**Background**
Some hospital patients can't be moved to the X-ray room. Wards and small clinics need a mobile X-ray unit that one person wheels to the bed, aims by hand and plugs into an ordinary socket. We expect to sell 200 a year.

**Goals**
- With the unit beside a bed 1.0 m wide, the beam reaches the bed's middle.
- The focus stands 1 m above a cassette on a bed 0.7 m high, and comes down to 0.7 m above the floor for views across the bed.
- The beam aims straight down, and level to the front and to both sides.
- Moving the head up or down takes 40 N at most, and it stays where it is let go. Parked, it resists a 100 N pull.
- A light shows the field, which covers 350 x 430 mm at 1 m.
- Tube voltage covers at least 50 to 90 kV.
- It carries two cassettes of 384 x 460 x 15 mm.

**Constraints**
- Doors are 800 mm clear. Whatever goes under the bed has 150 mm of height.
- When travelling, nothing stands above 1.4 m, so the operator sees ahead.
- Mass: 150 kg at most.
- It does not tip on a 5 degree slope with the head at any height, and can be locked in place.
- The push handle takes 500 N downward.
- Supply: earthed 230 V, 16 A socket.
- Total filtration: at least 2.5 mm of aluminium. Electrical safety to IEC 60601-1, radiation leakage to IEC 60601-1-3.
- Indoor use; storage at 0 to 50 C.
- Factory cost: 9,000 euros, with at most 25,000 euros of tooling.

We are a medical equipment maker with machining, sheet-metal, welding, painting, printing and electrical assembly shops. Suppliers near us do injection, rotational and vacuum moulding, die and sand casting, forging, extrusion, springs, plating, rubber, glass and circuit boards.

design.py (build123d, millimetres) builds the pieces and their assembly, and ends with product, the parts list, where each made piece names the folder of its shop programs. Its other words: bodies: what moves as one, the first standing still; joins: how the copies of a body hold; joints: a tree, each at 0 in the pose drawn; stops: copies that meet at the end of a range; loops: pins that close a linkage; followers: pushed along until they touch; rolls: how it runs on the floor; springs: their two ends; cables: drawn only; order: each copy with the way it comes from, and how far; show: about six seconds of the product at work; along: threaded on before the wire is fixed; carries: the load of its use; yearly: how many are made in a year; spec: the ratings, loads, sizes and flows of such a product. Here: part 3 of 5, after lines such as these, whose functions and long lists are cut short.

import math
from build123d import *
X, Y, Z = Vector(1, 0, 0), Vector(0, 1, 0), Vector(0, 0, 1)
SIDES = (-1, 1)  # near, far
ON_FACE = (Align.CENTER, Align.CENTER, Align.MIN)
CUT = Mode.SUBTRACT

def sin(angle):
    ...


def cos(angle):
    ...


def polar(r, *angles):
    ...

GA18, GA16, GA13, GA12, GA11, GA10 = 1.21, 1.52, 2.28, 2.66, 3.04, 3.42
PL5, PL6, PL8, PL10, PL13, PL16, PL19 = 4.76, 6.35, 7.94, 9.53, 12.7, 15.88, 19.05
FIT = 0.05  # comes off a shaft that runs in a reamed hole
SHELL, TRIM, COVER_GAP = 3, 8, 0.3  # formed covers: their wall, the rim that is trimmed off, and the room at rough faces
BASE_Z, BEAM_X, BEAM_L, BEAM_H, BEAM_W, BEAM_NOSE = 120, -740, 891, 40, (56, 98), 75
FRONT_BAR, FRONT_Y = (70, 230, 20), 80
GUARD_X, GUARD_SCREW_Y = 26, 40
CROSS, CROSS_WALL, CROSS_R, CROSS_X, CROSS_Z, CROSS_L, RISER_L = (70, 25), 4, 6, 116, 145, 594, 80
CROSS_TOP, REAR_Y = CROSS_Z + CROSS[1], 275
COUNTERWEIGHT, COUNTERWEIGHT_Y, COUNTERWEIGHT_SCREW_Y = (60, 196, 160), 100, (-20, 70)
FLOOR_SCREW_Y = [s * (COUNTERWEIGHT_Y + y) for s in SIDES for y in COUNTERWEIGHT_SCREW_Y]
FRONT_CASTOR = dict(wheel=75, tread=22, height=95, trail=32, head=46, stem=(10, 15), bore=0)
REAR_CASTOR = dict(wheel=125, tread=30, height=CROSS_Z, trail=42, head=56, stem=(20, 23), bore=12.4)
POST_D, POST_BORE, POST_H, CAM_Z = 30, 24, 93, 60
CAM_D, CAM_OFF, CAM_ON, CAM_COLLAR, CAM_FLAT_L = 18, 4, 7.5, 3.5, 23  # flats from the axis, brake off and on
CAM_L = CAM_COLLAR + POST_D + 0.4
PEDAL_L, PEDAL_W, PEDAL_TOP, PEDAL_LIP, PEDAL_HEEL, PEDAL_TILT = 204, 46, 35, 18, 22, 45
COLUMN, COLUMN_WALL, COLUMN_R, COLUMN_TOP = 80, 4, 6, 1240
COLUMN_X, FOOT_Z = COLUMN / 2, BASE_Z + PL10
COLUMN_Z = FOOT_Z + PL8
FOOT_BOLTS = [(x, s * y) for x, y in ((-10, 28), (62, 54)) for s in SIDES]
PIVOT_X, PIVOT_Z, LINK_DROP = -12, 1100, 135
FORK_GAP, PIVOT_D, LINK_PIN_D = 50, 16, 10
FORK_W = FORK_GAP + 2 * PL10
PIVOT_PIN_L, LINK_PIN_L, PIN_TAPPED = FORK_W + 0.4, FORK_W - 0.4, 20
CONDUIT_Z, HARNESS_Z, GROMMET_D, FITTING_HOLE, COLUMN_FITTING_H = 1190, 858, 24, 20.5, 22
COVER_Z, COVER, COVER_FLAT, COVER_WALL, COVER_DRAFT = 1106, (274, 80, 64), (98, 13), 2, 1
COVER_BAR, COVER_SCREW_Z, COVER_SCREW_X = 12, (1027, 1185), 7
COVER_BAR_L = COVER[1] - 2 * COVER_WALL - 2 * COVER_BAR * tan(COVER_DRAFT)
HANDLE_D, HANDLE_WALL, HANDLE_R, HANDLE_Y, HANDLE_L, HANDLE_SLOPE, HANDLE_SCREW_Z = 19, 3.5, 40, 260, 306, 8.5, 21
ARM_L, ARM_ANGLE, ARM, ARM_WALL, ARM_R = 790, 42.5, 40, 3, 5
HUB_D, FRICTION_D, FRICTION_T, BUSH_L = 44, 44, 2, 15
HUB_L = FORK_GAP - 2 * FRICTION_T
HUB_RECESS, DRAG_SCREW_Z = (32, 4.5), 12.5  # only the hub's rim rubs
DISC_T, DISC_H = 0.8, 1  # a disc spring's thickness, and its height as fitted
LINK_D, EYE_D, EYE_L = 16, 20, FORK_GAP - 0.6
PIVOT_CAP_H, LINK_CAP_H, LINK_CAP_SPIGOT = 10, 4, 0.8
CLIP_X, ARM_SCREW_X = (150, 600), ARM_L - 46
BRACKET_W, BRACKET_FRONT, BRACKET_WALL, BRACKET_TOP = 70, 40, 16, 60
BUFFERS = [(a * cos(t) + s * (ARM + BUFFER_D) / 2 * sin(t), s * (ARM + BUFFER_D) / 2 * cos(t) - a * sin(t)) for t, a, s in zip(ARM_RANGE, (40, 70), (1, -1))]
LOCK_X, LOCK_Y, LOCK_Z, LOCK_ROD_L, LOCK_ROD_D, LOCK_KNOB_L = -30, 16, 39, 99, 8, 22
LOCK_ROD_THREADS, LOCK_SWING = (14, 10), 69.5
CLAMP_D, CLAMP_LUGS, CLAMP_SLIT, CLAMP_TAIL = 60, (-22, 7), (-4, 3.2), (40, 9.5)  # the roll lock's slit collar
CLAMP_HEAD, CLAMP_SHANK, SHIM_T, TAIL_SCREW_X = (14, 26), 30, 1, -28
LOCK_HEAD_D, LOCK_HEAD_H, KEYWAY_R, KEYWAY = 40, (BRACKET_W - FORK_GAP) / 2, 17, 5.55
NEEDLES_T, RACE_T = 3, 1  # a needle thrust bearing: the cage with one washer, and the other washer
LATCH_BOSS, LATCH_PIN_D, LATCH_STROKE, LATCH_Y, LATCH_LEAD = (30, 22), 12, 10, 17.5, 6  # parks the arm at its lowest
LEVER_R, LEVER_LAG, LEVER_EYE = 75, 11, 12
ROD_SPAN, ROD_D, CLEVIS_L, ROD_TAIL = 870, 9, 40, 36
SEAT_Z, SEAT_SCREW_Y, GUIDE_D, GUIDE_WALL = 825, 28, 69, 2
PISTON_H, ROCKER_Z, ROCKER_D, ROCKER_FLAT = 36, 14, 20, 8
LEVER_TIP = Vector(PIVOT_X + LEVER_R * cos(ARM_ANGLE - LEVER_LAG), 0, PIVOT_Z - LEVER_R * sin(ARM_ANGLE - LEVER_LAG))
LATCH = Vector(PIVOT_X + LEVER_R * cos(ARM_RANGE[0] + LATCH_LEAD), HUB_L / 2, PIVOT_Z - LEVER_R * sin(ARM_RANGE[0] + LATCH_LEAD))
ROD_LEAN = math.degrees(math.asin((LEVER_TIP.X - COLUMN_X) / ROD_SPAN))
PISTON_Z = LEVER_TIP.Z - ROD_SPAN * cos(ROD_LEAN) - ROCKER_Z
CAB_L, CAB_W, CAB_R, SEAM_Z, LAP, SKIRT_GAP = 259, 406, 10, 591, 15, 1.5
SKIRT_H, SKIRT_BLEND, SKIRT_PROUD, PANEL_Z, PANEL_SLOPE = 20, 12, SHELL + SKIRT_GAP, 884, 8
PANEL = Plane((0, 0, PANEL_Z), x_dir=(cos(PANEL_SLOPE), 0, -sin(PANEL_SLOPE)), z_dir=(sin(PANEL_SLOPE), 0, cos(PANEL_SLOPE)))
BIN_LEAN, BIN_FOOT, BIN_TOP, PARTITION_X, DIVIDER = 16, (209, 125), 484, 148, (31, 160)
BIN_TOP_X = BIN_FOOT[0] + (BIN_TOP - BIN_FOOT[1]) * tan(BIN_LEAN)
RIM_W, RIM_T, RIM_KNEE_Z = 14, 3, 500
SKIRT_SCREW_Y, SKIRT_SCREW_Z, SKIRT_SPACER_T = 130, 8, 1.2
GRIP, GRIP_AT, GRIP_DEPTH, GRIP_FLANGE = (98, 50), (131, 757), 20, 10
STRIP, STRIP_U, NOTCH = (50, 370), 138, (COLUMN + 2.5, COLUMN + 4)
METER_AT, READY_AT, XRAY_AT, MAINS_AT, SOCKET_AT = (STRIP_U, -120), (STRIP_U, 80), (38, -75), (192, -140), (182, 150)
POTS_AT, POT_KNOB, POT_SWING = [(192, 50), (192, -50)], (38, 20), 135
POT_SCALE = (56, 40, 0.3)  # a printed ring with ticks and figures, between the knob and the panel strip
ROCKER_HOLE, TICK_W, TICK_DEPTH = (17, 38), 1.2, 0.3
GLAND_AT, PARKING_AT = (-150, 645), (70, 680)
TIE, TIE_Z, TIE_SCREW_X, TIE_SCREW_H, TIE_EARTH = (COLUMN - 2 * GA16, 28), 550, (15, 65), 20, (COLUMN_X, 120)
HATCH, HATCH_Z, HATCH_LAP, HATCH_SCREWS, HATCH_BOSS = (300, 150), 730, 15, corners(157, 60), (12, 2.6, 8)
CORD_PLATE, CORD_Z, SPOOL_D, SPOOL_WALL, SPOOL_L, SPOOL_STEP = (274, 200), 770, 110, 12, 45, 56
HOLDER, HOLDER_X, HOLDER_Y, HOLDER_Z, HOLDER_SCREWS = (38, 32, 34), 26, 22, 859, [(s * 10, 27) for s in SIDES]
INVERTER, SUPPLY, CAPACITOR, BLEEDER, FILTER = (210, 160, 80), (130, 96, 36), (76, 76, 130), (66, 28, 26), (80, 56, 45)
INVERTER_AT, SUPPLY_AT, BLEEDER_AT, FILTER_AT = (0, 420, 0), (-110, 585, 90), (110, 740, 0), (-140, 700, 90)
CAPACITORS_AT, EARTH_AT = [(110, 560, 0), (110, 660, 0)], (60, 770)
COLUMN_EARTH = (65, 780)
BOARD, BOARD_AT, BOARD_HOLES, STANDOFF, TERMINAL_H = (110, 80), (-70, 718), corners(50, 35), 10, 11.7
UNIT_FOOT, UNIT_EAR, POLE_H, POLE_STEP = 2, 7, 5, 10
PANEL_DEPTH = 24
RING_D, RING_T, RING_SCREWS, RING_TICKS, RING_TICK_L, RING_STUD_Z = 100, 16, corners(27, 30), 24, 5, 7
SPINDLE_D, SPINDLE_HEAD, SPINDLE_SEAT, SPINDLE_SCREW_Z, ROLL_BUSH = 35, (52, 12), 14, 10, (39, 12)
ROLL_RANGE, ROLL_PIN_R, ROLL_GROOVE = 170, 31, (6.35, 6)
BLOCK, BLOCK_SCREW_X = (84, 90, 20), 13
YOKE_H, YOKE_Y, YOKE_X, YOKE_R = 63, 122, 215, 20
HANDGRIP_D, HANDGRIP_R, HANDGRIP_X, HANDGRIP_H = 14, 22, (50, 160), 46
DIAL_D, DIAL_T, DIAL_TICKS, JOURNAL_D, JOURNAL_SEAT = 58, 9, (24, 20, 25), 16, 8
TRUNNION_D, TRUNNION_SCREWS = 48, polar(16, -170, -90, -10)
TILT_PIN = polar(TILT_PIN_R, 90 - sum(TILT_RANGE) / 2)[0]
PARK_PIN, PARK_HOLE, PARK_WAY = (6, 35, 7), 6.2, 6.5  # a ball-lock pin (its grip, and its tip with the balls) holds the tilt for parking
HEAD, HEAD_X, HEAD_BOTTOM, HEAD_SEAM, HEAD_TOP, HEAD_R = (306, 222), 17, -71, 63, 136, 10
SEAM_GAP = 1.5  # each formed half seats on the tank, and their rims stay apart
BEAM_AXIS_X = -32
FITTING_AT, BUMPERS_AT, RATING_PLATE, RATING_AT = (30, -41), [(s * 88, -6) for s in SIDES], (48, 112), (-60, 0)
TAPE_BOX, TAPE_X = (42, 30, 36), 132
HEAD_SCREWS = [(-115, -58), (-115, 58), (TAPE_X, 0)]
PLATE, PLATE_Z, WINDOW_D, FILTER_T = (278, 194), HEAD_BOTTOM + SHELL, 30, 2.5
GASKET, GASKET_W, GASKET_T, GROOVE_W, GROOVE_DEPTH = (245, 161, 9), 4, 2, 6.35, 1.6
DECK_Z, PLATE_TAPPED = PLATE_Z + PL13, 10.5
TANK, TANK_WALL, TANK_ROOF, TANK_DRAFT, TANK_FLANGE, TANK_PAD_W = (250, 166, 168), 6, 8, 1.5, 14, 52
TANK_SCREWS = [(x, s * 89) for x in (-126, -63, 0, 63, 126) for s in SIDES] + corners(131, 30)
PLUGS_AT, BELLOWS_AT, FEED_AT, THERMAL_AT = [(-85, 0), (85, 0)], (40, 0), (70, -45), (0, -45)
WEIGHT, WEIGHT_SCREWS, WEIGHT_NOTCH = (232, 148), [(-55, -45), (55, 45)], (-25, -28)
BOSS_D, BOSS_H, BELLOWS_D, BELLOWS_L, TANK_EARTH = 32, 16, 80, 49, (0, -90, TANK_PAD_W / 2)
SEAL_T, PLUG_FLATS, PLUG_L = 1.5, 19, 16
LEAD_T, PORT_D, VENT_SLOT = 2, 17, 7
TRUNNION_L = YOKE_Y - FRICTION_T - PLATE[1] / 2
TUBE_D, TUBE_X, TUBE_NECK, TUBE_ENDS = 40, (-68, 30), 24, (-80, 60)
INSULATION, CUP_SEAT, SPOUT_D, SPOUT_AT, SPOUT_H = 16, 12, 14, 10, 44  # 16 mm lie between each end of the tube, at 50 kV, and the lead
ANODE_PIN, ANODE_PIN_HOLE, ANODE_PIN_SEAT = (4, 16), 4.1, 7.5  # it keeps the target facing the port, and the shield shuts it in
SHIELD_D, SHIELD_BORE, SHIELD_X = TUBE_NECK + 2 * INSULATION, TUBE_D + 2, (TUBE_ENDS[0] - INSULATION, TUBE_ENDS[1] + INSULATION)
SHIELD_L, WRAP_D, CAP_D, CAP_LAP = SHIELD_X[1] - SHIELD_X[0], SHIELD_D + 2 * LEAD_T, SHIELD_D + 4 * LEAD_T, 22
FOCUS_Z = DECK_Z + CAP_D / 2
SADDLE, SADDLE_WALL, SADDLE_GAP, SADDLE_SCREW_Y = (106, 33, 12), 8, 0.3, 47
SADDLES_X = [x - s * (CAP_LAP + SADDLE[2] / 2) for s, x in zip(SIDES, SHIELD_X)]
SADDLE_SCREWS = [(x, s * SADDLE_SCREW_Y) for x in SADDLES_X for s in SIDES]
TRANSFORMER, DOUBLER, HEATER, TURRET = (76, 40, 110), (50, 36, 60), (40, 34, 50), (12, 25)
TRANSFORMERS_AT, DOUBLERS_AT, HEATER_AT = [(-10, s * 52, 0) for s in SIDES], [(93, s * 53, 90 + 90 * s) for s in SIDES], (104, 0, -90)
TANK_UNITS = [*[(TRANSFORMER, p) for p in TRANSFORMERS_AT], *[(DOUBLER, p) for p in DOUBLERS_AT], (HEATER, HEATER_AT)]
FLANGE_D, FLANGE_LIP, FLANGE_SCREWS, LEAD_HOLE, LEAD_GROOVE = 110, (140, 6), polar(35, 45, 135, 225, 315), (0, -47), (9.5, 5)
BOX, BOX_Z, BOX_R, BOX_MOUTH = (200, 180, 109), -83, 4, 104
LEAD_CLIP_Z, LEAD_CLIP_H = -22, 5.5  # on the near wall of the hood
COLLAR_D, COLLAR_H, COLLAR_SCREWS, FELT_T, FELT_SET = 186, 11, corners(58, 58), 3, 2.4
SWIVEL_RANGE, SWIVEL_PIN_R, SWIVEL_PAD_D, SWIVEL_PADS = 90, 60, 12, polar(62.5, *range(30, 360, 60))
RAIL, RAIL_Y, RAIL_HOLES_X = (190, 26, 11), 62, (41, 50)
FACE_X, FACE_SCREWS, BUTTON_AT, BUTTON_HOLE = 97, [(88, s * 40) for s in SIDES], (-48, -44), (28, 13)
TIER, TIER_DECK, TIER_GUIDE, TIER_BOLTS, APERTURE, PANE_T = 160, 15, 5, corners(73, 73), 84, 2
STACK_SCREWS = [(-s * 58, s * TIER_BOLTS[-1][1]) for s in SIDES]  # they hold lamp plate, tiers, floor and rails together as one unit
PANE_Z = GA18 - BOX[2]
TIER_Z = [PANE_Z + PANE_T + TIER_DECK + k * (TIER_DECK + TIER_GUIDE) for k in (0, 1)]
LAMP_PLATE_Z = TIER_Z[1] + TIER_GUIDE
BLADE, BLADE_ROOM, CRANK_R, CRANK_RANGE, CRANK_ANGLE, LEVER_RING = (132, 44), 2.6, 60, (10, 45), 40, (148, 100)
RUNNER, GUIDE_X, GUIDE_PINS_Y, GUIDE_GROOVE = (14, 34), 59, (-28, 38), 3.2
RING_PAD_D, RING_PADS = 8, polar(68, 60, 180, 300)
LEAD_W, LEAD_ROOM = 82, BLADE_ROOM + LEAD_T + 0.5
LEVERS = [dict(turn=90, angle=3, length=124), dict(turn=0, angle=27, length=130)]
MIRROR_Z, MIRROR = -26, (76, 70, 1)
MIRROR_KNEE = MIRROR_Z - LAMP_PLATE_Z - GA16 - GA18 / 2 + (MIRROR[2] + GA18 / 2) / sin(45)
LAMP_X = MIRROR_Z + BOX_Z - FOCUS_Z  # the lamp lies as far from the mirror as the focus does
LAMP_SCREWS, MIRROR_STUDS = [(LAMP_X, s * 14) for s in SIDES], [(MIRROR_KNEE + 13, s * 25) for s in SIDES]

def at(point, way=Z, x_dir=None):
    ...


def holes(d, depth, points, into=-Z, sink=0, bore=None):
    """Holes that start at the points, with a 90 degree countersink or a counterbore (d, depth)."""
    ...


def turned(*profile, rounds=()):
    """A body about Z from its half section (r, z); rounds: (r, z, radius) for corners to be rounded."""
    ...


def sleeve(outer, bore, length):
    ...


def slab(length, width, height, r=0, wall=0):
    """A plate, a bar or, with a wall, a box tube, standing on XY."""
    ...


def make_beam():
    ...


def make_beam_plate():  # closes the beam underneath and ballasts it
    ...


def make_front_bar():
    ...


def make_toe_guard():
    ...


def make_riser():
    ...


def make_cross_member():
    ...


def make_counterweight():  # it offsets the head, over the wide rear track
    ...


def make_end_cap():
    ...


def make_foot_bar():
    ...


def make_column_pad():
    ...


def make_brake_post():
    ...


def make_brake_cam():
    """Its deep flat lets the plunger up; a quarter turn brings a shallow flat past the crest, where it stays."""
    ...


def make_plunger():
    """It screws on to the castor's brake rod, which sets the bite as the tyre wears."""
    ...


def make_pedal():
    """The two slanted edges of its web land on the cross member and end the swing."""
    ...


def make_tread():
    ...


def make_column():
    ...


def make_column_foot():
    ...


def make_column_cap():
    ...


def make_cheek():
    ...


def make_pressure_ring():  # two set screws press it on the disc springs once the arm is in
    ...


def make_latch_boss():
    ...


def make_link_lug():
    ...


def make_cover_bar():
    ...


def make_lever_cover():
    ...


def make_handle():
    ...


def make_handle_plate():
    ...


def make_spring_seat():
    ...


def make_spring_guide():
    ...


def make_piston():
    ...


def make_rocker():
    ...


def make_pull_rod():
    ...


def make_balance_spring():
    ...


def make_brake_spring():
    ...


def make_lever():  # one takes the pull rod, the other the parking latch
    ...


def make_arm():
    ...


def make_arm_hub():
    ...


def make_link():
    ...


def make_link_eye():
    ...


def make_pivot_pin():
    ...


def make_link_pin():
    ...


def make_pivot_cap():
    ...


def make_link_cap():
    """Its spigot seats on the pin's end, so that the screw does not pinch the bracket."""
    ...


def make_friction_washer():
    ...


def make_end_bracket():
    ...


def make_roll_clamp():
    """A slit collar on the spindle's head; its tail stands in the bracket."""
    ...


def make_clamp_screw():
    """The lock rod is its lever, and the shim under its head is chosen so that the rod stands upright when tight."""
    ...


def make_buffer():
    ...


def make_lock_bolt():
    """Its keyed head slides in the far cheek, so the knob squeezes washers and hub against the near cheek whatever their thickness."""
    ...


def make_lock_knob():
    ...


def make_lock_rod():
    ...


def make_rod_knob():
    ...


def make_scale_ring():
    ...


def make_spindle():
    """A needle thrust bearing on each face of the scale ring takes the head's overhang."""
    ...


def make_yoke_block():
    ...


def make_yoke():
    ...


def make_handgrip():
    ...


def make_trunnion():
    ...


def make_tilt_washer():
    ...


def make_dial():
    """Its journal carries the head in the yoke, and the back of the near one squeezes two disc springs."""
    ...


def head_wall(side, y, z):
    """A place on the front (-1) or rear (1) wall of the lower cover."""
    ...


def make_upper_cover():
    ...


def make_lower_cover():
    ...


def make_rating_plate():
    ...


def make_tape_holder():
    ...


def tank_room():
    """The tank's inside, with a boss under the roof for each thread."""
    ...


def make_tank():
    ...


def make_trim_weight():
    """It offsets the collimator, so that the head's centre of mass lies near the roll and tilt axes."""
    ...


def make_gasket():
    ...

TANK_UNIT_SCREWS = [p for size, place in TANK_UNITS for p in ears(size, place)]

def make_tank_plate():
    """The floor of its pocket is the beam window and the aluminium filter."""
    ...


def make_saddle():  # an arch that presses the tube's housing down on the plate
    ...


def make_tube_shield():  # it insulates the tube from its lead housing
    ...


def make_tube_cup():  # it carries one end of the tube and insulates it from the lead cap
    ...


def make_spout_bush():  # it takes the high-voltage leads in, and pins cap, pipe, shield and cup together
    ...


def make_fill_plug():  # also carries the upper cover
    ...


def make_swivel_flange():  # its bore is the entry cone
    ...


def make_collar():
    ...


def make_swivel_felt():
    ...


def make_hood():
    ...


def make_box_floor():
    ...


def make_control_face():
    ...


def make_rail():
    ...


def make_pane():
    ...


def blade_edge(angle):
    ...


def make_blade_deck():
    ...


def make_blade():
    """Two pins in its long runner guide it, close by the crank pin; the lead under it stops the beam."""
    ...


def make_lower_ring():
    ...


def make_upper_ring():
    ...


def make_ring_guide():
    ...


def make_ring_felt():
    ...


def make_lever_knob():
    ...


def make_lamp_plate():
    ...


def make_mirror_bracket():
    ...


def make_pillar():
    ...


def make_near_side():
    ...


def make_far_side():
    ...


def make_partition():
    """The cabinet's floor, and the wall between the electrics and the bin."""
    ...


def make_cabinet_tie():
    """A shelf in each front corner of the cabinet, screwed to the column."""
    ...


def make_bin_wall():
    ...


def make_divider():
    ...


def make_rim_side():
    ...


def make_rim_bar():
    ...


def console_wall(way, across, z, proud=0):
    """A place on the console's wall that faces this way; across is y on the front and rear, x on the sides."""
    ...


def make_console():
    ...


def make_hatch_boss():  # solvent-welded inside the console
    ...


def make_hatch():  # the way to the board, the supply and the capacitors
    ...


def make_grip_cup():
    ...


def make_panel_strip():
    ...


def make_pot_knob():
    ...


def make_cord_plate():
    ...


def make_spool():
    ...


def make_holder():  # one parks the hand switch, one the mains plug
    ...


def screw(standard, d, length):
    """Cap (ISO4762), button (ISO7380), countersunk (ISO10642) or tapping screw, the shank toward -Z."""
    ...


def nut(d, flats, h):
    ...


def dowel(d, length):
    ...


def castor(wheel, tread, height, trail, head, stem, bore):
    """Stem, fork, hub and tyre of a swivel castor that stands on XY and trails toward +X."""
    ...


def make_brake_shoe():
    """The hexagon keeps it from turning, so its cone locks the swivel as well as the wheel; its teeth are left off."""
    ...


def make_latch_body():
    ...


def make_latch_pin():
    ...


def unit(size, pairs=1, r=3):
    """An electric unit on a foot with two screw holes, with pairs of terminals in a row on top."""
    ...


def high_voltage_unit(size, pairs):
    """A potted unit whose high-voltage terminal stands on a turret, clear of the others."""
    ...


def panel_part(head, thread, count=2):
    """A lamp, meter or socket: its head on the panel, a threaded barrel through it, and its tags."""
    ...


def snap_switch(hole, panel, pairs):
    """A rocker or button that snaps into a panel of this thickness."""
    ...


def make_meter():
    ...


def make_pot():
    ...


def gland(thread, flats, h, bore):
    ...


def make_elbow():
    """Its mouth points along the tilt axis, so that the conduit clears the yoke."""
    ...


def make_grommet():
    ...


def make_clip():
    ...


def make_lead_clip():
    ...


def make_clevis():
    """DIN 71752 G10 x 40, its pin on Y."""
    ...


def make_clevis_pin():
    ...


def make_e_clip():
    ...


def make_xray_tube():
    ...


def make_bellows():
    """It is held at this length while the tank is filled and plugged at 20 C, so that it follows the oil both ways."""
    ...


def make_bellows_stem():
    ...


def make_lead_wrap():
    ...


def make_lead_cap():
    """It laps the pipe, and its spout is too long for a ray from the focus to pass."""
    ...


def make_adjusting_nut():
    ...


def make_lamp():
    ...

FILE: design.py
def make_oil():
    """It is filled under vacuum. What the parts in the tank leave free, each taken as a block."""
    with BuildPart() as oil:
        add(Pos(HEAD_X, 0, DECK_Z) * tank_room())
        split(bisect_by=Plane.XY.offset(DECK_Z))
        for (length, width, h), (x, y, turn) in TANK_UNITS:
            with Locations(Pos(x, y, DECK_Z) * Rot(Z=turn)):
                Box(length + 4 * UNIT_EAR + 1, width + 3, h + (POLE_H if h > 100 else TURRET[1]) + 1, align=ON_FACE, mode=CUT)
        with Locations((sum(SHIELD_X) / 2, 0, DECK_Z)):
            Box(SHIELD_L + 2 * LEAD_T + 1, CAP_D + 2, CAP_D / 2 + SPOUT_H + 3, align=ON_FACE, mode=CUT)
        with Locations(*[(x, 0, DECK_Z) for x in SADDLES_X]):
            Box(SADDLE[2] + 2, SADDLE[0] + 1, CAP_D, align=ON_FACE, mode=CUT)
        roof = DECK_Z + TANK[2]
        for spots, d, depth in (([BELLOWS_AT], BELLOWS_D + 2, BOSS_H + BELLOWS_L + 1), ([FEED_AT], 22, PANEL_DEPTH + 1), (PLUGS_AT, 13, PLUG_L)):
            holes(d, depth, [(HEAD_X + x, y, roof) for x, y in spots])
    return oil.part


def make_feed_through():
    with BuildPart() as head:
        add(nut(4, 27, 6))
        Cylinder(11, 10, align=ON_FACE)
    return panel_part(head.part, 20)


def make_plug():
    with BuildPart() as plug:
        add(turned((0, 0), (7, 0), (9, -22), (18, -32), (18, -52), (0, -52)))
        with Locations((0, 0, -71)), GridLocations(19, 0, 2, 1):
            Cylinder(2.4, 19, align=ON_FACE)
    return plug.part

def make_parking_pin():
    d, grip, tip = PARK_PIN
    r, end = d / 2, -grip - tip
    return turned((0, end), (r - 1, end), (r, end + 1), (r, 0), (7, 0), (7, 14), (4, 14), (4, 18), (0, 18))


# ---- Where things stand

UPRIGHT = Rot(X=90)  # for a plate drawn in the side view
PIVOT, LINK_PIVOT = Vector(PIVOT_X, 0, PIVOT_Z), Vector(PIVOT_X, 0, PIVOT_Z - LINK_DROP)
REACH = Vector(-cos(ARM_ANGLE), 0, sin(ARM_ANGLE)) * ARM_L
TIP = PIVOT + REACH
ARM_AT, ROD_AT = Pos(PIVOT) * Rot(Y=ARM_ANGLE), Pos(LEVER_TIP) * Rot(Y=ROD_LEAN)
RING_AT = at(TIP - X * BRACKET_FRONT, -X, Z)
BLOCK_AT = at(RING_AT.position - X * (RING_T + RACE_T + BLOCK[2]), X, Z)
HEAD_AT = Pos(BLOCK_AT.position - X * (PL10 + YOKE_X))
TANK_AT, BOX_AT = HEAD_AT * Pos(HEAD_X, 0, DECK_Z), HEAD_AT * Pos(BEAM_AXIS_X, 0, BOX_Z)
ROOF_AT = TANK_AT * Pos(Z=TANK[2])
CLAMP_AT = at(TIP + (LOCK_X, CLAMP_LUGS[1], LOCK_Z), Y, Z)
LOCK_ROD_AT = Pos(TIP + (LOCK_X, LOCK_Y, LOCK_Z - CLAMP_HEAD[0] / 2))
ENDS_AT = [HEAD_AT * at((x, 0, FOCUS_Z), -s * X, -Z) for s, x in zip(SIDES, SHIELD_X)]  # cathode, anode
SPOUTS_AT = [p * at((-SPOUT_H, 0, SPOUT_AT), -X, Y) for p in ENDS_AT]
CHASSIS_AT = at((COLUMN, 0, 0), X, Y)

BIN_AT = Pos(BIN_TOP_X, 0, BIN_TOP) * Rot(Y=BIN_LEAN)
CORD_AT = at((-SPOOL_L, 0, CORD_Z), -X, Z)
FRONT_BAR_X = BEAM_X - FRONT_BAR[0] / 2
FRONT_AT = [Pos(FRONT_BAR_X, s * FRONT_Y, 0) * Rot(Z=180) for s in SIDES]
REAR_AT = [Pos(CROSS_X, s * REAR_Y, 0) for s in SIDES]
CAMS_AT = [at((CROSS_X, s * (REAR_Y - POST_D / 2 - CAM_COLLAR), CROSS_Z + CAM_Z), s * Y, -s * X) for s in SIDES]
PEDALS_AT = [Pos(cam.position) * Rot(Y=-PEDAL_TILT) * Rot(Z=90 + 90 * s) for s, cam in zip(SIDES, CAMS_AT)]
RINGS_AT = [BOX_AT * Pos(Z=z) * Rot(Z=lever["angle"]) for lever, z in zip(LEVERS, TIER_Z)]
BLADES_AT = [BOX_AT * Pos(Z=z) * Rot(Z=lever["turn"] + half) for lever, z in zip(LEVERS, TIER_Z) for half in (0, 180)]
CRANK_PIN = polar(CRANK_R, CRANK_ANGLE)[0]
BUTTON_PLACE = BOX_AT * at((FACE_X + GA16, *BUTTON_AT), X, Y)
LEAD_CLIP_AT = BOX_AT * at((0, GA18 - BOX[1] / 2, LEAD_CLIP_Z), Y, X)
LAMP_AT = BOX_AT * Pos(LAMP_X, 0, LAMP_PLATE_Z + GA16)

GLAND_PLACE, FITTING_PLACE = console_wall(-X, *GLAND_AT), HEAD_AT * head_wall(1, *FITTING_AT)
COLUMN_FITTING_AT = at((COLUMN_X, COLUMN / 2, CONDUIT_Z), Y)
HATCH_AT = console_wall(X, 0, HATCH_Z)
DOWN = Rot(X=180)
HOLDERS_AT = [Pos(-SPOOL_L - GA11, HOLDER_Y, HOLDER_Z), console_wall(Y, *PARKING_AT) * at((0, 0, 0), Y, -Z)]
PLUG_AT = HOLDERS_AT[1] * Pos(-HOLDER_X, 0, HOLDER[2] - 22.3) * DOWN
SWITCH_AT = HOLDERS_AT[0] * Pos(-HOLDER_X, 0, 4)


def on_panel(spot, z=0):
    return PANEL.location * Pos(*spot, z)


def on_chassis(place):
    return CHASSIS_AT * Pos(place[0], place[1], PL5) * Rot(Z=place[2])


def on_plate(place):
    return HEAD_AT * Pos(place[0], place[1], DECK_Z) * Rot(Z=place[2])


def sideways(point, s, y):
    """A place y from the middle on side s, looking outward, its own y upward."""
    return at(Vector(point) + Y * s * y, s * Y, -s * X)


FILTER_PLACE = CHASSIS_AT * Pos(*FILTER_AT[:2]) * DOWN * Rot(Z=FILTER_AT[2])
BOARD_PLACE = CHASSIS_AT * Pos(*BOARD_AT, STANDOFF)
EARTHS_AT = [on_chassis((*EARTH_AT, 0)), at((COLUMN_EARTH[0], COLUMN / 2, COLUMN_EARTH[1]), Y, X), Pos(*TIE_EARTH, TIE_Z - TIE_SCREW_H + PL5), HEAD_AT * Pos(TANK_EARTH)]
DRAG_AT, TILT_DISCS_AT = sideways(PIVOT, 1, HUB_L / 2 - HUB_RECESS[1]), HEAD_AT * sideways((0, 0, 0), -1, YOKE_Y + PL10)

if __name__ == "__main__":
    front, rear = castor(**FRONT_CASTOR), castor(**REAR_CASTOR)
    cap = {size: screw("ISO4762", *size) for size in [(8, 16), (8, 30), (6, 16), (6, 25), (5, 16), (5, 20), (5, 25), (5, 40), (4, 8), (4, 10), (4, 55), (4, 60), (3, 10), (3, 50)]}
    button = {size: screw("ISO7380", *size) for size in [(8, 16), (6, 8), (6, 20), (5, 10), (4, 10), (4, 14), (3, 6)]}
    sunk = {size: screw("ISO10642", *size) for size in [(8, 35), (6, 25), (6, 40), (5, 16), (5, 25)]}
    tapping = {size: screw("TAPPING", *size) for size in [(3.5, 13), (2.9, 6.5)]}
    grub = {size: screw("ISO4026", *size) for size in [(6, 16), (5, 10), (5, 12), (4, 6), (4, 12)]}
    end_cap, post, cam, plunger, brake_spring, pedal, tread = (
        make_end_cap(), make_brake_post(), make_brake_cam(), make_plunger(), make_brake_spring(), make_pedal(), make_tread())
    cheek, lug, cover_bar, handle_plate, grommet, clip = make_cheek(), make_link_lug(), make_cover_bar(), make_handle_plate(), make_grommet(), make_clip()
    hub, eye, friction, link_pin, pivot_cap, link_cap, buffer = (
        make_arm_hub(), make_link_eye(), make_friction_washer(), make_link_pin(), make_pivot_cap(), make_link_cap(), make_buffer())
    handgrip, trunnion, tilt_washer, dial, saddle, fill_plug = make_handgrip(), make_trunnion(), make_tilt_washer(), make_dial(), make_saddle(), make_fill_plug()
    rail, deck, blade, guide, felt, lever_knob, pillar = (
        make_rail(), make_blade_deck(), make_blade(), make_ring_guide(), make_ring_felt(), make_lever_knob(), make_pillar())
    rim_side, grip_cup, pot, pot_knob, spool, holder = make_rim_side(), make_grip_cup(), make_pot(), make_pot_knob(), make_spool(), make_holder()
    tie, blade_lead, weight, shoe, lever = make_cabinet_tie(), slab(LEAD_W, BLADE[1], LEAD_T, 4), make_counterweight(), make_brake_shoe(), make_lever()
    tube_cup, lead_cap, spout_bush, swivel_felt, small_nut = make_tube_cup(), make_lead_cap(), make_spout_bush(), make_swivel_felt(), nut(3, 5.5, 2.4)
    needles, race = (sleeve(SPINDLE_HEAD[0] - 0.1, SPINDLE_D + 0.05, t) for t in (NEEDLES_T, RACE_T))
    transformer, doubler, capacitor, thin_nut = unit(TRANSFORMER, 2), high_voltage_unit(DOUBLER, 2), unit(CAPACITOR, 1, 37), nut(16, 24, 8)
    disc_spring = turned((15.75, 0), (15.75, DISC_T), (8.15, DISC_H), (8.15, DISC_H - DISC_T))
    yoke_out, trunnion_in = YOKE_Y + PL10, PLATE[1] / 2

    assembly = Compound(children=[
        Pos(BEAM_X, 0, BASE_Z) * make_beam(),  # Beam-1
        Pos(BEAM_X, 0, BASE_Z - BEAM_H) * make_beam_plate(),  # Beam plate-1
        Pos(FRONT_BAR_X, 0, BASE_Z - FRONT_BAR[2] / 2) * make_front_bar(),  # Front bar-1
        Pos(BEAM_X - FRONT_BAR[0], 0, BASE_Z - FRONT_BAR[2]) * make_toe_guard(),  # Toe guard-1
        *[at((BEAM_X - FRONT_BAR[0] - 15, s * GUARD_SCREW_Y, BASE_Z - FRONT_BAR[2] / 2), -X) * cap[6, 25] for s in SIDES],  # Guard screw
        Pos(Z=BASE_Z) * make_column_pad(),  # Column pad-1
        Pos(CROSS_X, 0, BASE_Z) * make_riser(),  # Riser-1
        Pos(CROSS_X, 0, CROSS_Z) * make_cross_member(),  # Cross member-1
        *[sideways((CROSS_X, 0, CROSS_Z + CROSS[1] / 2), s, CROSS_L / 2) * end_cap for s in SIDES],  # End cap
        Pos(CROSS_X, 0, CROSS_TOP) * make_foot_bar(),  # Foot bar-1
        *[p * front[0] for p in FRONT_AT],  # Front stem
        *[p * Pos(Z=FRONT_CASTOR["height"]) * nut(10, 16, 5) for p in FRONT_AT],  # Castor nut
        *[p * front[1] for p in FRONT_AT],  # Front fork
        *[p * Pos(FRONT_CASTOR["trail"], 0, FRONT_CASTOR["wheel"] / 2) * UPRIGHT * front[2] for p in FRONT_AT],  # Front hub
        *[p * Pos(FRONT_CASTOR["trail"], 0, FRONT_CASTOR["wheel"] / 2) * UPRIGHT * front[3] for p in FRONT_AT],  # Front tyre
        *[p * rear[0] for p in REAR_AT],  # Rear stem
        *[p * rear[1] for p in REAR_AT],  # Rear fork
        *[p * Pos(REAR_CASTOR["trail"], 0, REAR_CASTOR["wheel"] / 2) * UPRIGHT * rear[2] for p in REAR_AT],  # Rear hub
        *[p * Pos(REAR_CASTOR["trail"], 0, REAR_CASTOR["wheel"] / 2) * UPRIGHT * rear[3] for p in REAR_AT],  # Rear tyre
        *[p * shoe for p in REAR_AT],  # Rear shoe
        *[p * Pos(Z=CROSS_Z) * post for p in REAR_AT],  # Brake post
        *[p * Pos(Z=CROSS_Z + REAR_CASTOR["stem"][1]) * brake_spring for p in REAR_AT],  # Brake spring
        *[p * Pos(Z=CROSS_Z + CAM_Z - CAM_OFF) * plunger for p in REAR_AT],  # Plunger
        *[p * cam for p in CAMS_AT],  # Brake cam
        *[p * Pos(Z=CAM_L) * sleeve(20, 5.3, 1.2) for p in CAMS_AT],  # Cam washer
        *[p * Pos(Z=CAM_L + 1.2) * button[5, 10] for p in CAMS_AT],  # Cam screw
        *[p * pedal for p in PEDALS_AT],  # Pedal
        *[p * Pos(0, PEDAL_W / 2, PEDAL_TOP) * tread for p in PEDALS_AT],  # Tread

        Pos(COLUMN_X, 0, COLUMN_Z) * make_column(),  # Column-1
        Pos(Z=FOOT_Z) * make_column_foot(),  # Column foot-1
        *[Pos(x, y, COLUMN_Z) * cap[8, 16] for x, y in FOOT_BOLTS],  # Foot screw
        Pos(COLUMN_X, 0, COLUMN_TOP) * make_column_cap(),  # Column cap-1
        *[Pos(PIVOT + Y * s * (FORK_GAP + PL10) / 2) * UPRIGHT * cheek for s in SIDES],  # Cheek
        *[Pos(LINK_PIVOT + Y * s * (FORK_GAP + PL10) / 2) * UPRIGHT * lug for s in SIDES],  # Link lug
        *[at((COLUMN + COVER_BAR / 2, -COVER_BAR_L / 2, z), Y, X) * cover_bar for z in COVER_SCREW_Z],  # Cover bar
        at(LATCH, Y) * make_latch_boss(),  # Latch boss-1
        at(LATCH, Y) * make_latch_body(),  # Latch body-1
        at(LATCH, Y) * make_latch_pin(),  # Latch pin-1
        at((COLUMN + COVER_GAP, 0, COVER_Z), X, Z) * make_lever_cover(),  # Lever cover-1
        *[sideways((COLUMN + COVER_SCREW_X, 0, z), s, COVER[1] / 2 - 0.08) * button[4, 10] for s in SIDES for z in COVER_SCREW_Z],  # Cover screw
        at((COLUMN_X, COLUMN / 2, HARNESS_Z), Y) * grommet,  # Grommet-1
        COLUMN_FITTING_AT * gland(20, 27, COLUMN_FITTING_H, 14),  # Column fitting-1
        COLUMN_FITTING_AT * Pos(Z=-COLUMN_WALL - 4) * nut(20, 25, 4),  # Fitting nut-2
        Pos(LINK_PIVOT) * Rot(Y=HANDLE_SLOPE) * make_handle(),  # Handle-1
        *[sideways(LINK_PIVOT, s, FORK_W / 2) * handle_plate for s in SIDES],  # Handle plate
        *[sideways(LINK_PIVOT + Z * k * HANDLE_SCREW_Z, s, FORK_W / 2 + PL6) * button[8, 16] for s in SIDES for k in SIDES],  # Handle screw

        Pos(COLUMN_X, 0, SEAT_Z) * make_spring_seat(),  # Spring seat-1
        *[at((COLUMN_X + s * COLUMN / 2, k * SEAT_SCREW_Y, SEAT_Z + PL16 / 2), s * X) * cap[6, 16] for s in SIDES for k in SIDES],  # Seat screw
        Pos(COLUMN_X, 0, FOOT_Z) * make_spring_guide(),  # Spring guide-1
        Pos(COLUMN_X, 0, PISTON_Z + PISTON_H) * make_balance_spring(),  # Balance spring-1
        Pos(COLUMN_X, 0, PISTON_Z) * make_piston(),  # Piston-1
        ROD_AT * Pos(Z=-ROD_SPAN) * UPRIGHT * make_rocker(),  # Rocker-1
        ROD_AT * Pos(Z=-ROD_SPAN - ROD_TAIL) * make_pull_rod(),  # Pull rod-1
        ROD_AT * Pos(Z=-ROD_SPAN - ROCKER_FLAT) * DOWN * make_adjusting_nut(),  # Adjusting nut-1
        ROD_AT * Pos(Z=-CLEVIS_L - 20) * DOWN * nut(10, 16, 5),  # Lock nut-1
        ROD_AT * make_clevis(),  # Clevis-1
        ROD_AT * at((0, 10, 0), -Y) * make_clevis_pin(),  # Clevis pin-1
        ROD_AT * at((0, -10.1, 0), -Y, -X) * make_e_clip(),  # E-clip-1

        ARM_AT * make_arm(),  # Arm-1
        *[at(p - Y * HUB_L / 2, Y) * hub for p in (PIVOT, TIP)],  # Arm hub
        *[ARM_AT * p * UPRIGHT * lever for p in (Rot(Y=-LEVER_LAG), Pos(Y=LATCH_Y) * Rot(Y=LATCH_LEAD))],  # Lever
        sideways(LEVER_TIP, 1, -4.5) * sleeve(LEVER_EYE, 10, 9),  # Lever bush-1
        ARM_AT * at((-ARM_SCREW_X, -ARM / 2, 0), -Y) * button[6, 8],  # Arm screw-1
        *[sideways(p, s, HUB_L / 2 - HUB_RECESS[1] - BUSH_L) * sleeve(PIVOT_D + 2, PIVOT_D, BUSH_L) for p in (PIVOT, TIP) for s in SIDES],  # Arm bush
        *[sideways(p, s, HUB_L / 2) * friction for p, s in ((PIVOT, -1), (TIP, -1), (TIP, 1))],  # Friction washer
        *[p * disc_spring for p in (DRAG_AT, DRAG_AT * Pos(Z=DISC_T), TILT_DISCS_AT, TILT_DISCS_AT * Pos(Z=2 * DISC_H) * DOWN)],  # Disc spring
        DRAG_AT * Pos(Z=DISC_T + DISC_H) * make_pressure_ring(),  # Pressure ring-1
        *[DRAG_AT * Pos(0, s * DRAG_SCREW_Z, DISC_T + DISC_H + GA10 + 10) * grub[5, 10] for s in SIDES],  # Drag screw
        *[ARM_AT * at((-x, ARM / 2, 0), Y, X) * clip for x in CLIP_X],  # Conduit clip
        *[ARM_AT * at((-x, ARM / 2 + 1, 0), Y) * button[3, 6] for x in CLIP_X],  # Clip screw
        sideways(PIVOT, 1, -PIVOT_PIN_L / 2) * make_pivot_pin(),  # Pivot pin-1
        *[sideways(PIVOT, s, PIVOT_PIN_L / 2) * pivot_cap for s in SIDES],  # Pivot cap
        *[sideways(PIVOT, s, PIVOT_PIN_L / 2 + PIVOT_CAP_H) * sunk[6, 25] for s in SIDES],  # Pivot screw
        Pos(LINK_PIVOT) * Rot(Y=ARM_ANGLE) * make_link(),  # Link-1

        *[at(p - Y * EYE_L / 2, Y) * eye for p in (LINK_PIVOT, LINK_PIVOT + REACH)],  # Link eye
        *[sideways(p, s, EYE_L / 2 - BUSH_L) * sleeve(LINK_PIN_D + 2, LINK_PIN_D, BUSH_L) for p in (LINK_PIVOT, LINK_PIVOT + REACH) for s in SIDES],  # Link bush
        *[sideways(p, 1, -LINK_PIN_L / 2) * link_pin for p in (LINK_PIVOT, LINK_PIVOT + REACH)],  # Link pin
        *[at(LINK_PIVOT + ((FIT - LINK_PIN_D) / 2 - 6, s * (FORK_GAP + PL10) / 2, 0), -X) * grub[4, 6] for s in SIDES],  # Lug screw
        *[sideways(LINK_PIVOT + REACH, s, LINK_PIN_L / 2) * link_cap for s in SIDES],  # Link cap
        *[sideways(LINK_PIVOT + REACH, s, LINK_PIN_L / 2 + LINK_CAP_SPIGOT + LINK_CAP_H) * sunk[5, 16] for s in SIDES],  # Link screw

        Pos(TIP) * make_end_bracket(),  # End bracket-1
        *[sideways(TIP + (x, 0, z), 1, 0.5 - FORK_GAP / 2) * buffer for x, z in BUFFERS],  # Buffer
        *[sideways(TIP + (x, 0, z), 1, -BRACKET_W / 2) * dowel(8, BRACKET_W) for x, z in BUFFERS],  # Buffer pin

        sideways(TIP, -1, -FORK_GAP / 2) * make_lock_bolt(),  # Lock bolt-1
        at(TIP + (KEYWAY_R + 0.4 + 12, (FORK_GAP + LOCK_HEAD_H) / 2, 0), X) * grub[5, 12],  # Key pin-1
        sideways(TIP, -1, BRACKET_W / 2) * sleeve(24, 10.05, RACE_T),  # Knob washer-1
        sideways(TIP, -1, BRACKET_W / 2 + RACE_T) * sleeve(24, 10.05, NEEDLES_T),  # Knob bearing-1
        sideways(TIP, -1, BRACKET_W / 2 + RACE_T + NEEDLES_T) * make_lock_knob(),  # Lock knob-1
        at(TIP + X * LOCK_X, X, Y) * make_roll_clamp(),  # Roll clamp-1
        at(TIP + (TAIL_SCREW_X, 0.3 - CLAMP_TAIL[1] / 2 - 12, -CLAMP_TAIL[0]), -Y) * grub[4, 12],  # Tail screw-1
        CLAMP_AT * sleeve(14, 8.1, SHIM_T),  # Clamp shim-1
        CLAMP_AT * Pos(Z=SHIM_T) * make_clamp_screw(),  # Clamp screw-1
        LOCK_ROD_AT * make_lock_rod(),  # Lock rod-1
        LOCK_ROD_AT * Pos(Z=LOCK_ROD_L - LOCK_ROD_THREADS[1]) * make_rod_knob(),  # Rod knob-1
        RING_AT * make_scale_ring(),  # Scale ring-1
        *[RING_AT * Pos(x, y, RING_T - 6) * cap[5, 20] for x, y in RING_SCREWS],  # Ring screw
        RING_AT * at((-RING_D / 2, 0, RING_STUD_Z), -X) * cap[4, 8],  # Rim screw-1
        RING_AT * Pos(Z=0.5) * sleeve(ROLL_BUSH[0], SPINDLE_D, ROLL_BUSH[1]),  # Roll bush-1
        *[RING_AT * p * needles for p in (DOWN, Pos(Z=RING_T - NEEDLES_T))],  # Roll bearing
        *[RING_AT * Pos(Z=z) * race for z in (-NEEDLES_T - RACE_T, RING_T)],  # Roll race

        BLOCK_AT * Pos(Z=BLOCK[2] - SPINDLE_SEAT) * make_spindle(),  # Spindle-1
        BLOCK_AT * make_yoke_block(),  # Yoke block-1
        BLOCK_AT * Pos(ROLL_PIN_R, 0, 2) * dowel(6, 24),  # Roll pin-1
        BLOCK_AT * at((0, SPINDLE_D / 2 + 30, BLOCK_SCREW_X), Y) * cap[8, 30],  # Block screw-1
        HEAD_AT * make_yoke(),  # Yoke-1
        *[HEAD_AT * at((YOKE_X, 0, s * SPINDLE_SCREW_Z), -X) * sunk[8, 35] for s in SIDES],  # Yoke screw
        *[HEAD_AT * at((0, s * yoke_out, 0), s * Y, X) * handgrip for s in SIDES],  # Handgrip
        *[HEAD_AT * at((x, s * YOKE_Y, 0), -s * Y) * button[6, 20] for s in SIDES for x in HANDGRIP_X],  # Handgrip screw
        *[HEAD_AT * at((0, s * YOKE_Y, 0), -s * Y, (TILT_PIN[0], 0, TILT_PIN[1])) * tilt_washer for s in SIDES],  # Tilt washer
        *[HEAD_AT * at((TILT_PIN[0], s * yoke_out, TILT_PIN[1]), s * Y) * grub[6, 16] for s in SIDES],  # Tilt pin
        *[HEAD_AT * sideways((0, 0, 0), s, yoke_out + 2 * DISC_H) * dial for s in SIDES],  # Dial
        *[HEAD_AT * sideways((0, 0, 0), s, yoke_out + 2 * DISC_H + DIAL_T) * sunk[6, 40] for s in SIDES],  # Dial screw
        *[HEAD_AT * sideways((0, 0, 0), s, trunnion_in) * trunnion for s in SIDES],  # Trunnion
        *[HEAD_AT * sideways((x, 0, z), s, trunnion_in + TRUNNION_L - 7) * cap[5, 25] for s in SIDES for x, z in TRUNNION_SCREWS],  # Trunnion screw

        TANK_AT * make_tank(),  # Tank-1
        TANK_AT * Pos(Z=-(GASKET_T + GROOVE_DEPTH) / 2) * make_gasket(),  # Gasket-1
        HEAD_AT * Pos(Z=PLATE_Z) * make_tank_plate(),  # Tank plate-1
        *[HEAD_AT * Pos(HEAD_X + x, y, PLATE_Z) * DOWN * sunk[5, 25] for x, y in TANK_SCREWS],  # Tank screw
        HEAD_AT * at((0, 0, FOCUS_Z), X, -Z) * make_xray_tube(),  # X-ray tube-1
        *[p * tube_cup for p in ENDS_AT],  # Tube cup
        ENDS_AT[1] * at((TUBE_NECK / 2 - ANODE_PIN_SEAT, 0, INSULATION + CUP_SEAT / 2), X) * dowel(*ANODE_PIN),  # Anode pin-1
        ENDS_AT[0] * make_tube_shield(),  # Tube shield-1
        ENDS_AT[0] * make_lead_wrap(),  # Lead wrap-1
        *[p * lead_cap for p in ENDS_AT],  # Lead cap
        *[p * spout_bush for p in SPOUTS_AT],  # Spout bush
        *[HEAD_AT * at((x, 0, FOCUS_Z), X, Y) * saddle for x in SADDLES_X],  # Saddle
        *[HEAD_AT * Pos(*p, DECK_Z + SADDLE_GAP + SADDLE[1]) * cap[5, 40] for p in SADDLE_SCREWS],  # Saddle screw
        *[on_plate(p) * transformer for p in TRANSFORMERS_AT],  # Transformer
        *[on_plate(p) * doubler for p in DOUBLERS_AT],  # Doubler
        on_plate(HEATER_AT) * high_voltage_unit(HEATER, 1),  # Filament transformer-1
        *[HEAD_AT * Pos(*p, DECK_Z + UNIT_FOOT) * cap[4, 8] for p in TANK_UNIT_SCREWS],  # Tank unit screw
        ROOF_AT * Pos(*BELLOWS_AT, -BOSS_H) * make_bellows(),  # Bellows-1
        ROOF_AT * Pos(*BELLOWS_AT, -BOSS_H) * make_bellows_stem(),  # Bellows stem-1
        ROOF_AT * Pos(FEED_AT) * make_feed_through(),  # Feed-through-1
        ROOF_AT * Pos(THERMAL_AT) * slab(18, 12, 6, 3),  # Thermal switch-1
        HEAD_AT * make_oil(),  # Oil-1
        *[ROOF_AT * Pos(p) * sleeve(18, 12.2, SEAL_T) for p in PLUGS_AT],  # Plug seal
        *[ROOF_AT * Pos(*p, SEAL_T) * fill_plug for p in PLUGS_AT],  # Fill plug
        ROOF_AT * make_trim_weight(),  # Trim weight-1
        *[ROOF_AT * Pos(*p, PL16) * sunk[6, 25] for p in WEIGHT_SCREWS],  # Weight screw
        HEAD_AT * Pos(HEAD_X, 0, HEAD_SEAM + SEAM_GAP) * make_upper_cover(),  # Upper cover-1
        *[HEAD_AT * Pos(HEAD_X + x, y, HEAD_TOP) * button[5, 10] for x, y in PLUGS_AT],  # Upper cover screw
        HEAD_AT * make_lower_cover(),  # Lower cover-1
        *[HEAD_AT * Pos(x, y, HEAD_BOTTOM) * DOWN * button[4, 10] for x, y in HEAD_SCREWS[:2]],  # Lower cover screw
        *[HEAD_AT * head_wall(-1, *p) * DOWN * turned((0, -8), (5, -8), (6, 0), (0, 0)) for p in BUMPERS_AT],  # Bumper
        HEAD_AT * head_wall(1, *RATING_AT) * Pos(Z=COVER_GAP) * make_rating_plate(),  # Rating plate-1
        FITTING_PLACE * Pos(Z=COVER_GAP) * make_elbow(),  # Conduit fitting-1
        FITTING_PLACE * Pos(Z=-SHELL - 4) * nut(20, 25, 4),  # Fitting nut-1
        HEAD_AT * Pos(TAPE_X, 0, HEAD_BOTTOM) * make_tape_holder(),  # Tape holder-1
        HEAD_AT * Pos(TAPE_X, 0, HEAD_BOTTOM - 4) * DOWN * button[4, 14],  # Tape screw-1
        HEAD_AT * Pos(TAPE_X, 0, HEAD_BOTTOM - TAPE_BOX[2] + 4) * slab(24, TAPE_BOX[1] - 2, 25, 2),  # Tape measure-1
        BOX_AT * Pos(Z=FIT) * make_swivel_flange(),  # Swivel flange-1
        *[BOX_AT * Pos(x, y, FIT + 5.5) * sleeve(10, 5.3, 1) for x, y in FLANGE_SCREWS],  # Flange washer
        *[BOX_AT * Pos(x, y, FIT + 5.5) * DOWN * cap[5, 16] for x, y in FLANGE_SCREWS],  # Flange screw
        BOX_AT * Pos(SWIVEL_PIN_R, 0, -4) * dowel(4, 10),  # Swivel pin-1
        *[BOX_AT * Pos(*p, FIT + FLANGE_LIP[1]) * swivel_felt for p in SWIVEL_PADS],  # Swivel felt

        BOX_AT * make_collar(),  # Collar-1
        BOX_AT * make_hood(),  # Hood-1
        LEAD_CLIP_AT * make_lead_clip(),  # Lead clip-1
        *[BOX_AT * Pos(x, y, -GA18) * DOWN * button[4, 10] for x, y in COLLAR_SCREWS],  # Collar screw
        *[BOX_AT * Pos(x, y, LAMP_PLATE_Z + GA16) * pillar for x, y in TIER_BOLTS],  # Pillar
        *[BOX_AT * Pos(p) * button[4, 10] for p in TIER_BOLTS],  # Pillar screw
        BOX_AT * make_box_floor(),  # Box floor-1
        BOX_AT * Pos(Z=PANE_Z) * make_pane(),  # Pane-1
        *[p * deck for p in BLADES_AT[::2]],  # Blade deck
        *[p * Pos(0, blade_edge(CRANK_ANGLE), -BLADE_ROOM) * blade for p in BLADES_AT],  # Blade
        *[p * Pos(0, blade_edge(CRANK_ANGLE) + BLADE[1] / 2, -BLADE_ROOM - LEAD_T) * blade_lead for p in BLADES_AT],  # Blade lead
        *[p * Pos(GUIDE_X, blade_edge(CRANK_ANGLE) + y, GA13 - BLADE_ROOM - 5) * dowel(3, 5) for p in BLADES_AT for y in GUIDE_PINS_Y],  # Guide pin
        RINGS_AT[0] * make_lower_ring(),  # Lower ring-1
        RINGS_AT[1] * make_upper_ring(),  # Upper ring-1
        *[p * Pos(*CRANK_PIN, GA12 - 5) * dowel(4, 5) for p in BLADES_AT],  # Crank pin
        *[p * at((lever["length"] + 3, 0, GA12 / 2), -X, Y) * lever_knob for p, lever in zip(RINGS_AT, LEVERS)],  # Lever knob
        *[BOX_AT * Pos(Z=z) * guide for z in TIER_Z],  # Ring guide
        *[p * Pos(*pad, GA12) * felt for p in RINGS_AT for pad in RING_PADS],  # Ring felt
        BOX_AT * Pos(Z=LAMP_PLATE_Z) * make_lamp_plate(),  # Lamp plate-1
        BOX_AT * Pos(Z=LAMP_PLATE_Z + GA16) * make_mirror_bracket(),  # Mirror bracket-1
        *[BOX_AT * Pos(*p, LAMP_PLATE_Z) * turned((0, 0), (1.5, 0), (1.5, 9.6), (1.15, 10), (0, 10)) for p in MIRROR_STUDS],  # Mirror stud
        *[BOX_AT * Pos(*p, LAMP_PLATE_Z + GA16 + GA18) * small_nut for p in MIRROR_STUDS],  # Mirror nut
        BOX_AT * at((MIRROR_KNEE, 0, LAMP_PLATE_Z + GA16 + GA18 / 2), -X - Z, Z - X) * Pos(MIRROR[0] / 2 + 5, 0, GA18 / 2) * slab(*MIRROR),  # Mirror-1
        LAMP_AT * make_lamp(),  # Field lamp-1
        *[LAMP_AT * Pos(0, y, 3) * cap[3, 10] for _, y in LAMP_SCREWS],  # Lamp screw
        *[LAMP_AT * Pos(0, y, -GA16) * DOWN * Rot(Z=30) * small_nut for _, y in LAMP_SCREWS],  # Lamp nut
        BOX_AT * make_control_face(),  # Control face-1
        *[BOX_AT * Pos(x, y, -BOX[2]) * DOWN * tapping[2.9, 6.5] for x, y in FACE_SCREWS],  # Face screw
        BUTTON_PLACE * snap_switch(BUTTON_HOLE, GA16, 1),  # Lamp button-1
        *[BOX_AT * Rot(Z=turn) * Pos(0, RAIL_Y, -BOX[2]) * rail for turn in (180, 0)],  # Rail
        *[BOX_AT * Pos(*p, LAMP_PLATE_Z + GA16) * cap[3, 50] for p in STACK_SCREWS],  # Stack screw
        *[BOX_AT * Pos(x, y, 4.5 - BOX[2] - RAIL[2]) * DOWN * cap[4, 60] for x, y in TIER_BOLTS],  # Tier screw

        Pos() * make_near_side(),  # Near side-1
        Pos() * make_far_side(),  # Far side-1
        Pos() * make_partition(),  # Partition-1
        *[Pos(COLUMN_X, 0, TIE_Z - TIE_SCREW_H) * Rot(Z=turn) * tie for turn in (0, 180)],  # Cabinet tie
        *[sideways((x, 0, TIE_Z), s, COLUMN / 2 + PL5) * cap[4, 10] for s in SIDES for x in TIE_SCREW_X],  # Tie screw
        Pos() * make_bin_wall(),  # Bin wall-1
        BIN_AT * Pos(-DIVIDER[0], 0, 4 - DIVIDER[1] / 2) * Rot(Y=90) * make_divider(),  # Divider-1
        *[Pos(Y=s * (CAB_W + RIM_T) / 2) * UPRIGHT * rim_side for s in SIDES],  # Rim side
        BIN_AT * UPRIGHT * make_rim_bar(),  # Rim bar-1

        *[Pos(CROSS_X, s * COUNTERWEIGHT_Y, CROSS_TOP + GA16) * Rot(Z=90 - 90 * s) * weight for s in SIDES],  # Counterweight
        *[Pos(CROSS_X, y, CROSS_TOP - CROSS_WALL) * DOWN * cap[6, 16] for y in FLOOR_SCREW_Y],  # Floor screw
        *[at((x, s * SKIRT_SCREW_Y, SEAM_Z + SKIRT_SCREW_Z), way) * sleeve(10, 4.3, SKIRT_SPACER_T) for x, way in ((0, -X), (CAB_L, X)) for s in SIDES],  # Skirt spacer
        Pos() * make_console(),  # Console-1
        *[HATCH_AT * Pos(*p, -SHELL - HATCH_BOSS[2]) * make_hatch_boss() for p in HATCH_SCREWS],  # Hatch boss
        *[console_wall(way, s * SKIRT_SCREW_Y, SEAM_Z + SKIRT_SCREW_Z, SKIRT_PROUD) * tapping[3.5, 13] for way in (-X, X) for s in SIDES],  # Skirt screw
        HATCH_AT * make_hatch(),  # Hatch-1
        *[HATCH_AT * Pos(*p, SHELL) * tapping[3.5, 13] for p in HATCH_SCREWS],  # Hatch screw
        *[console_wall(s * Y, *GRIP_AT, -SHELL) * Rot(Y=180) * grip_cup for s in SIDES],  # Grip cup
        on_panel((STRIP_U, 0)) * make_panel_strip(),  # Panel strip-1
        on_panel(METER_AT, GA16) * make_meter(),  # Line meter-1
        on_panel(METER_AT, -SHELL - 6) * nut(36, 44, 6),  # Meter nut-1
        on_panel(READY_AT, GA16) * panel_part(slab(19, 26, 5, 2), 16),  # Ready lamp-1
        on_panel(XRAY_AT) * panel_part(turned((0, 0), (13, 0), (13, 4), (0, 4), rounds=[(13, 4, 3)]), 16),  # X-ray lamp-1
        on_panel(SOCKET_AT) * panel_part(turned((0, 0), (10, 0), (10, 3), (6, 4), (6, 12), (0, 12)), 16, 3),  # Switch socket-1
        *[on_panel(p, -SHELL - 8) * thin_nut for p in (READY_AT, XRAY_AT, SOCKET_AT)],  # Panel nut
        on_panel(MAINS_AT) * snap_switch(ROCKER_HOLE, SHELL, 2),  # Mains switch-1
        on_panel(POTS_AT[1]) * sleeve(*POT_SCALE),  # Voltage scale-1
        on_panel(POTS_AT[0]) * sleeve(*POT_SCALE),  # Exposure scale-1
        *[on_panel(p) * pot for p in POTS_AT],  # Pot
        *[on_panel(p, -6) * dowel(6, 22) for p in POTS_AT],  # Pot shaft
        *[on_panel(p) * nut(10, 16, 5) for p in POTS_AT],  # Pot nut
        *[on_panel(p, 0.8) * pot_knob for p in POTS_AT],  # Pot knob
        *[on_panel(p, 10.8) * at((15, 0, 0), X) * grub[4, 12] for p in POTS_AT],  # Knob screw
        GLAND_PLACE * gland(16, 19, 25, 10),  # Mains gland-1
        GLAND_PLACE * Pos(Z=-SHELL - 4) * nut(16, 20, 4),  # Gland nut-1
        *[at((0, 0, CORD_Z + s * SPOOL_STEP), -X, Z) * spool for s in SIDES],  # Spool
        CORD_AT * make_cord_plate(),  # Cord plate-1
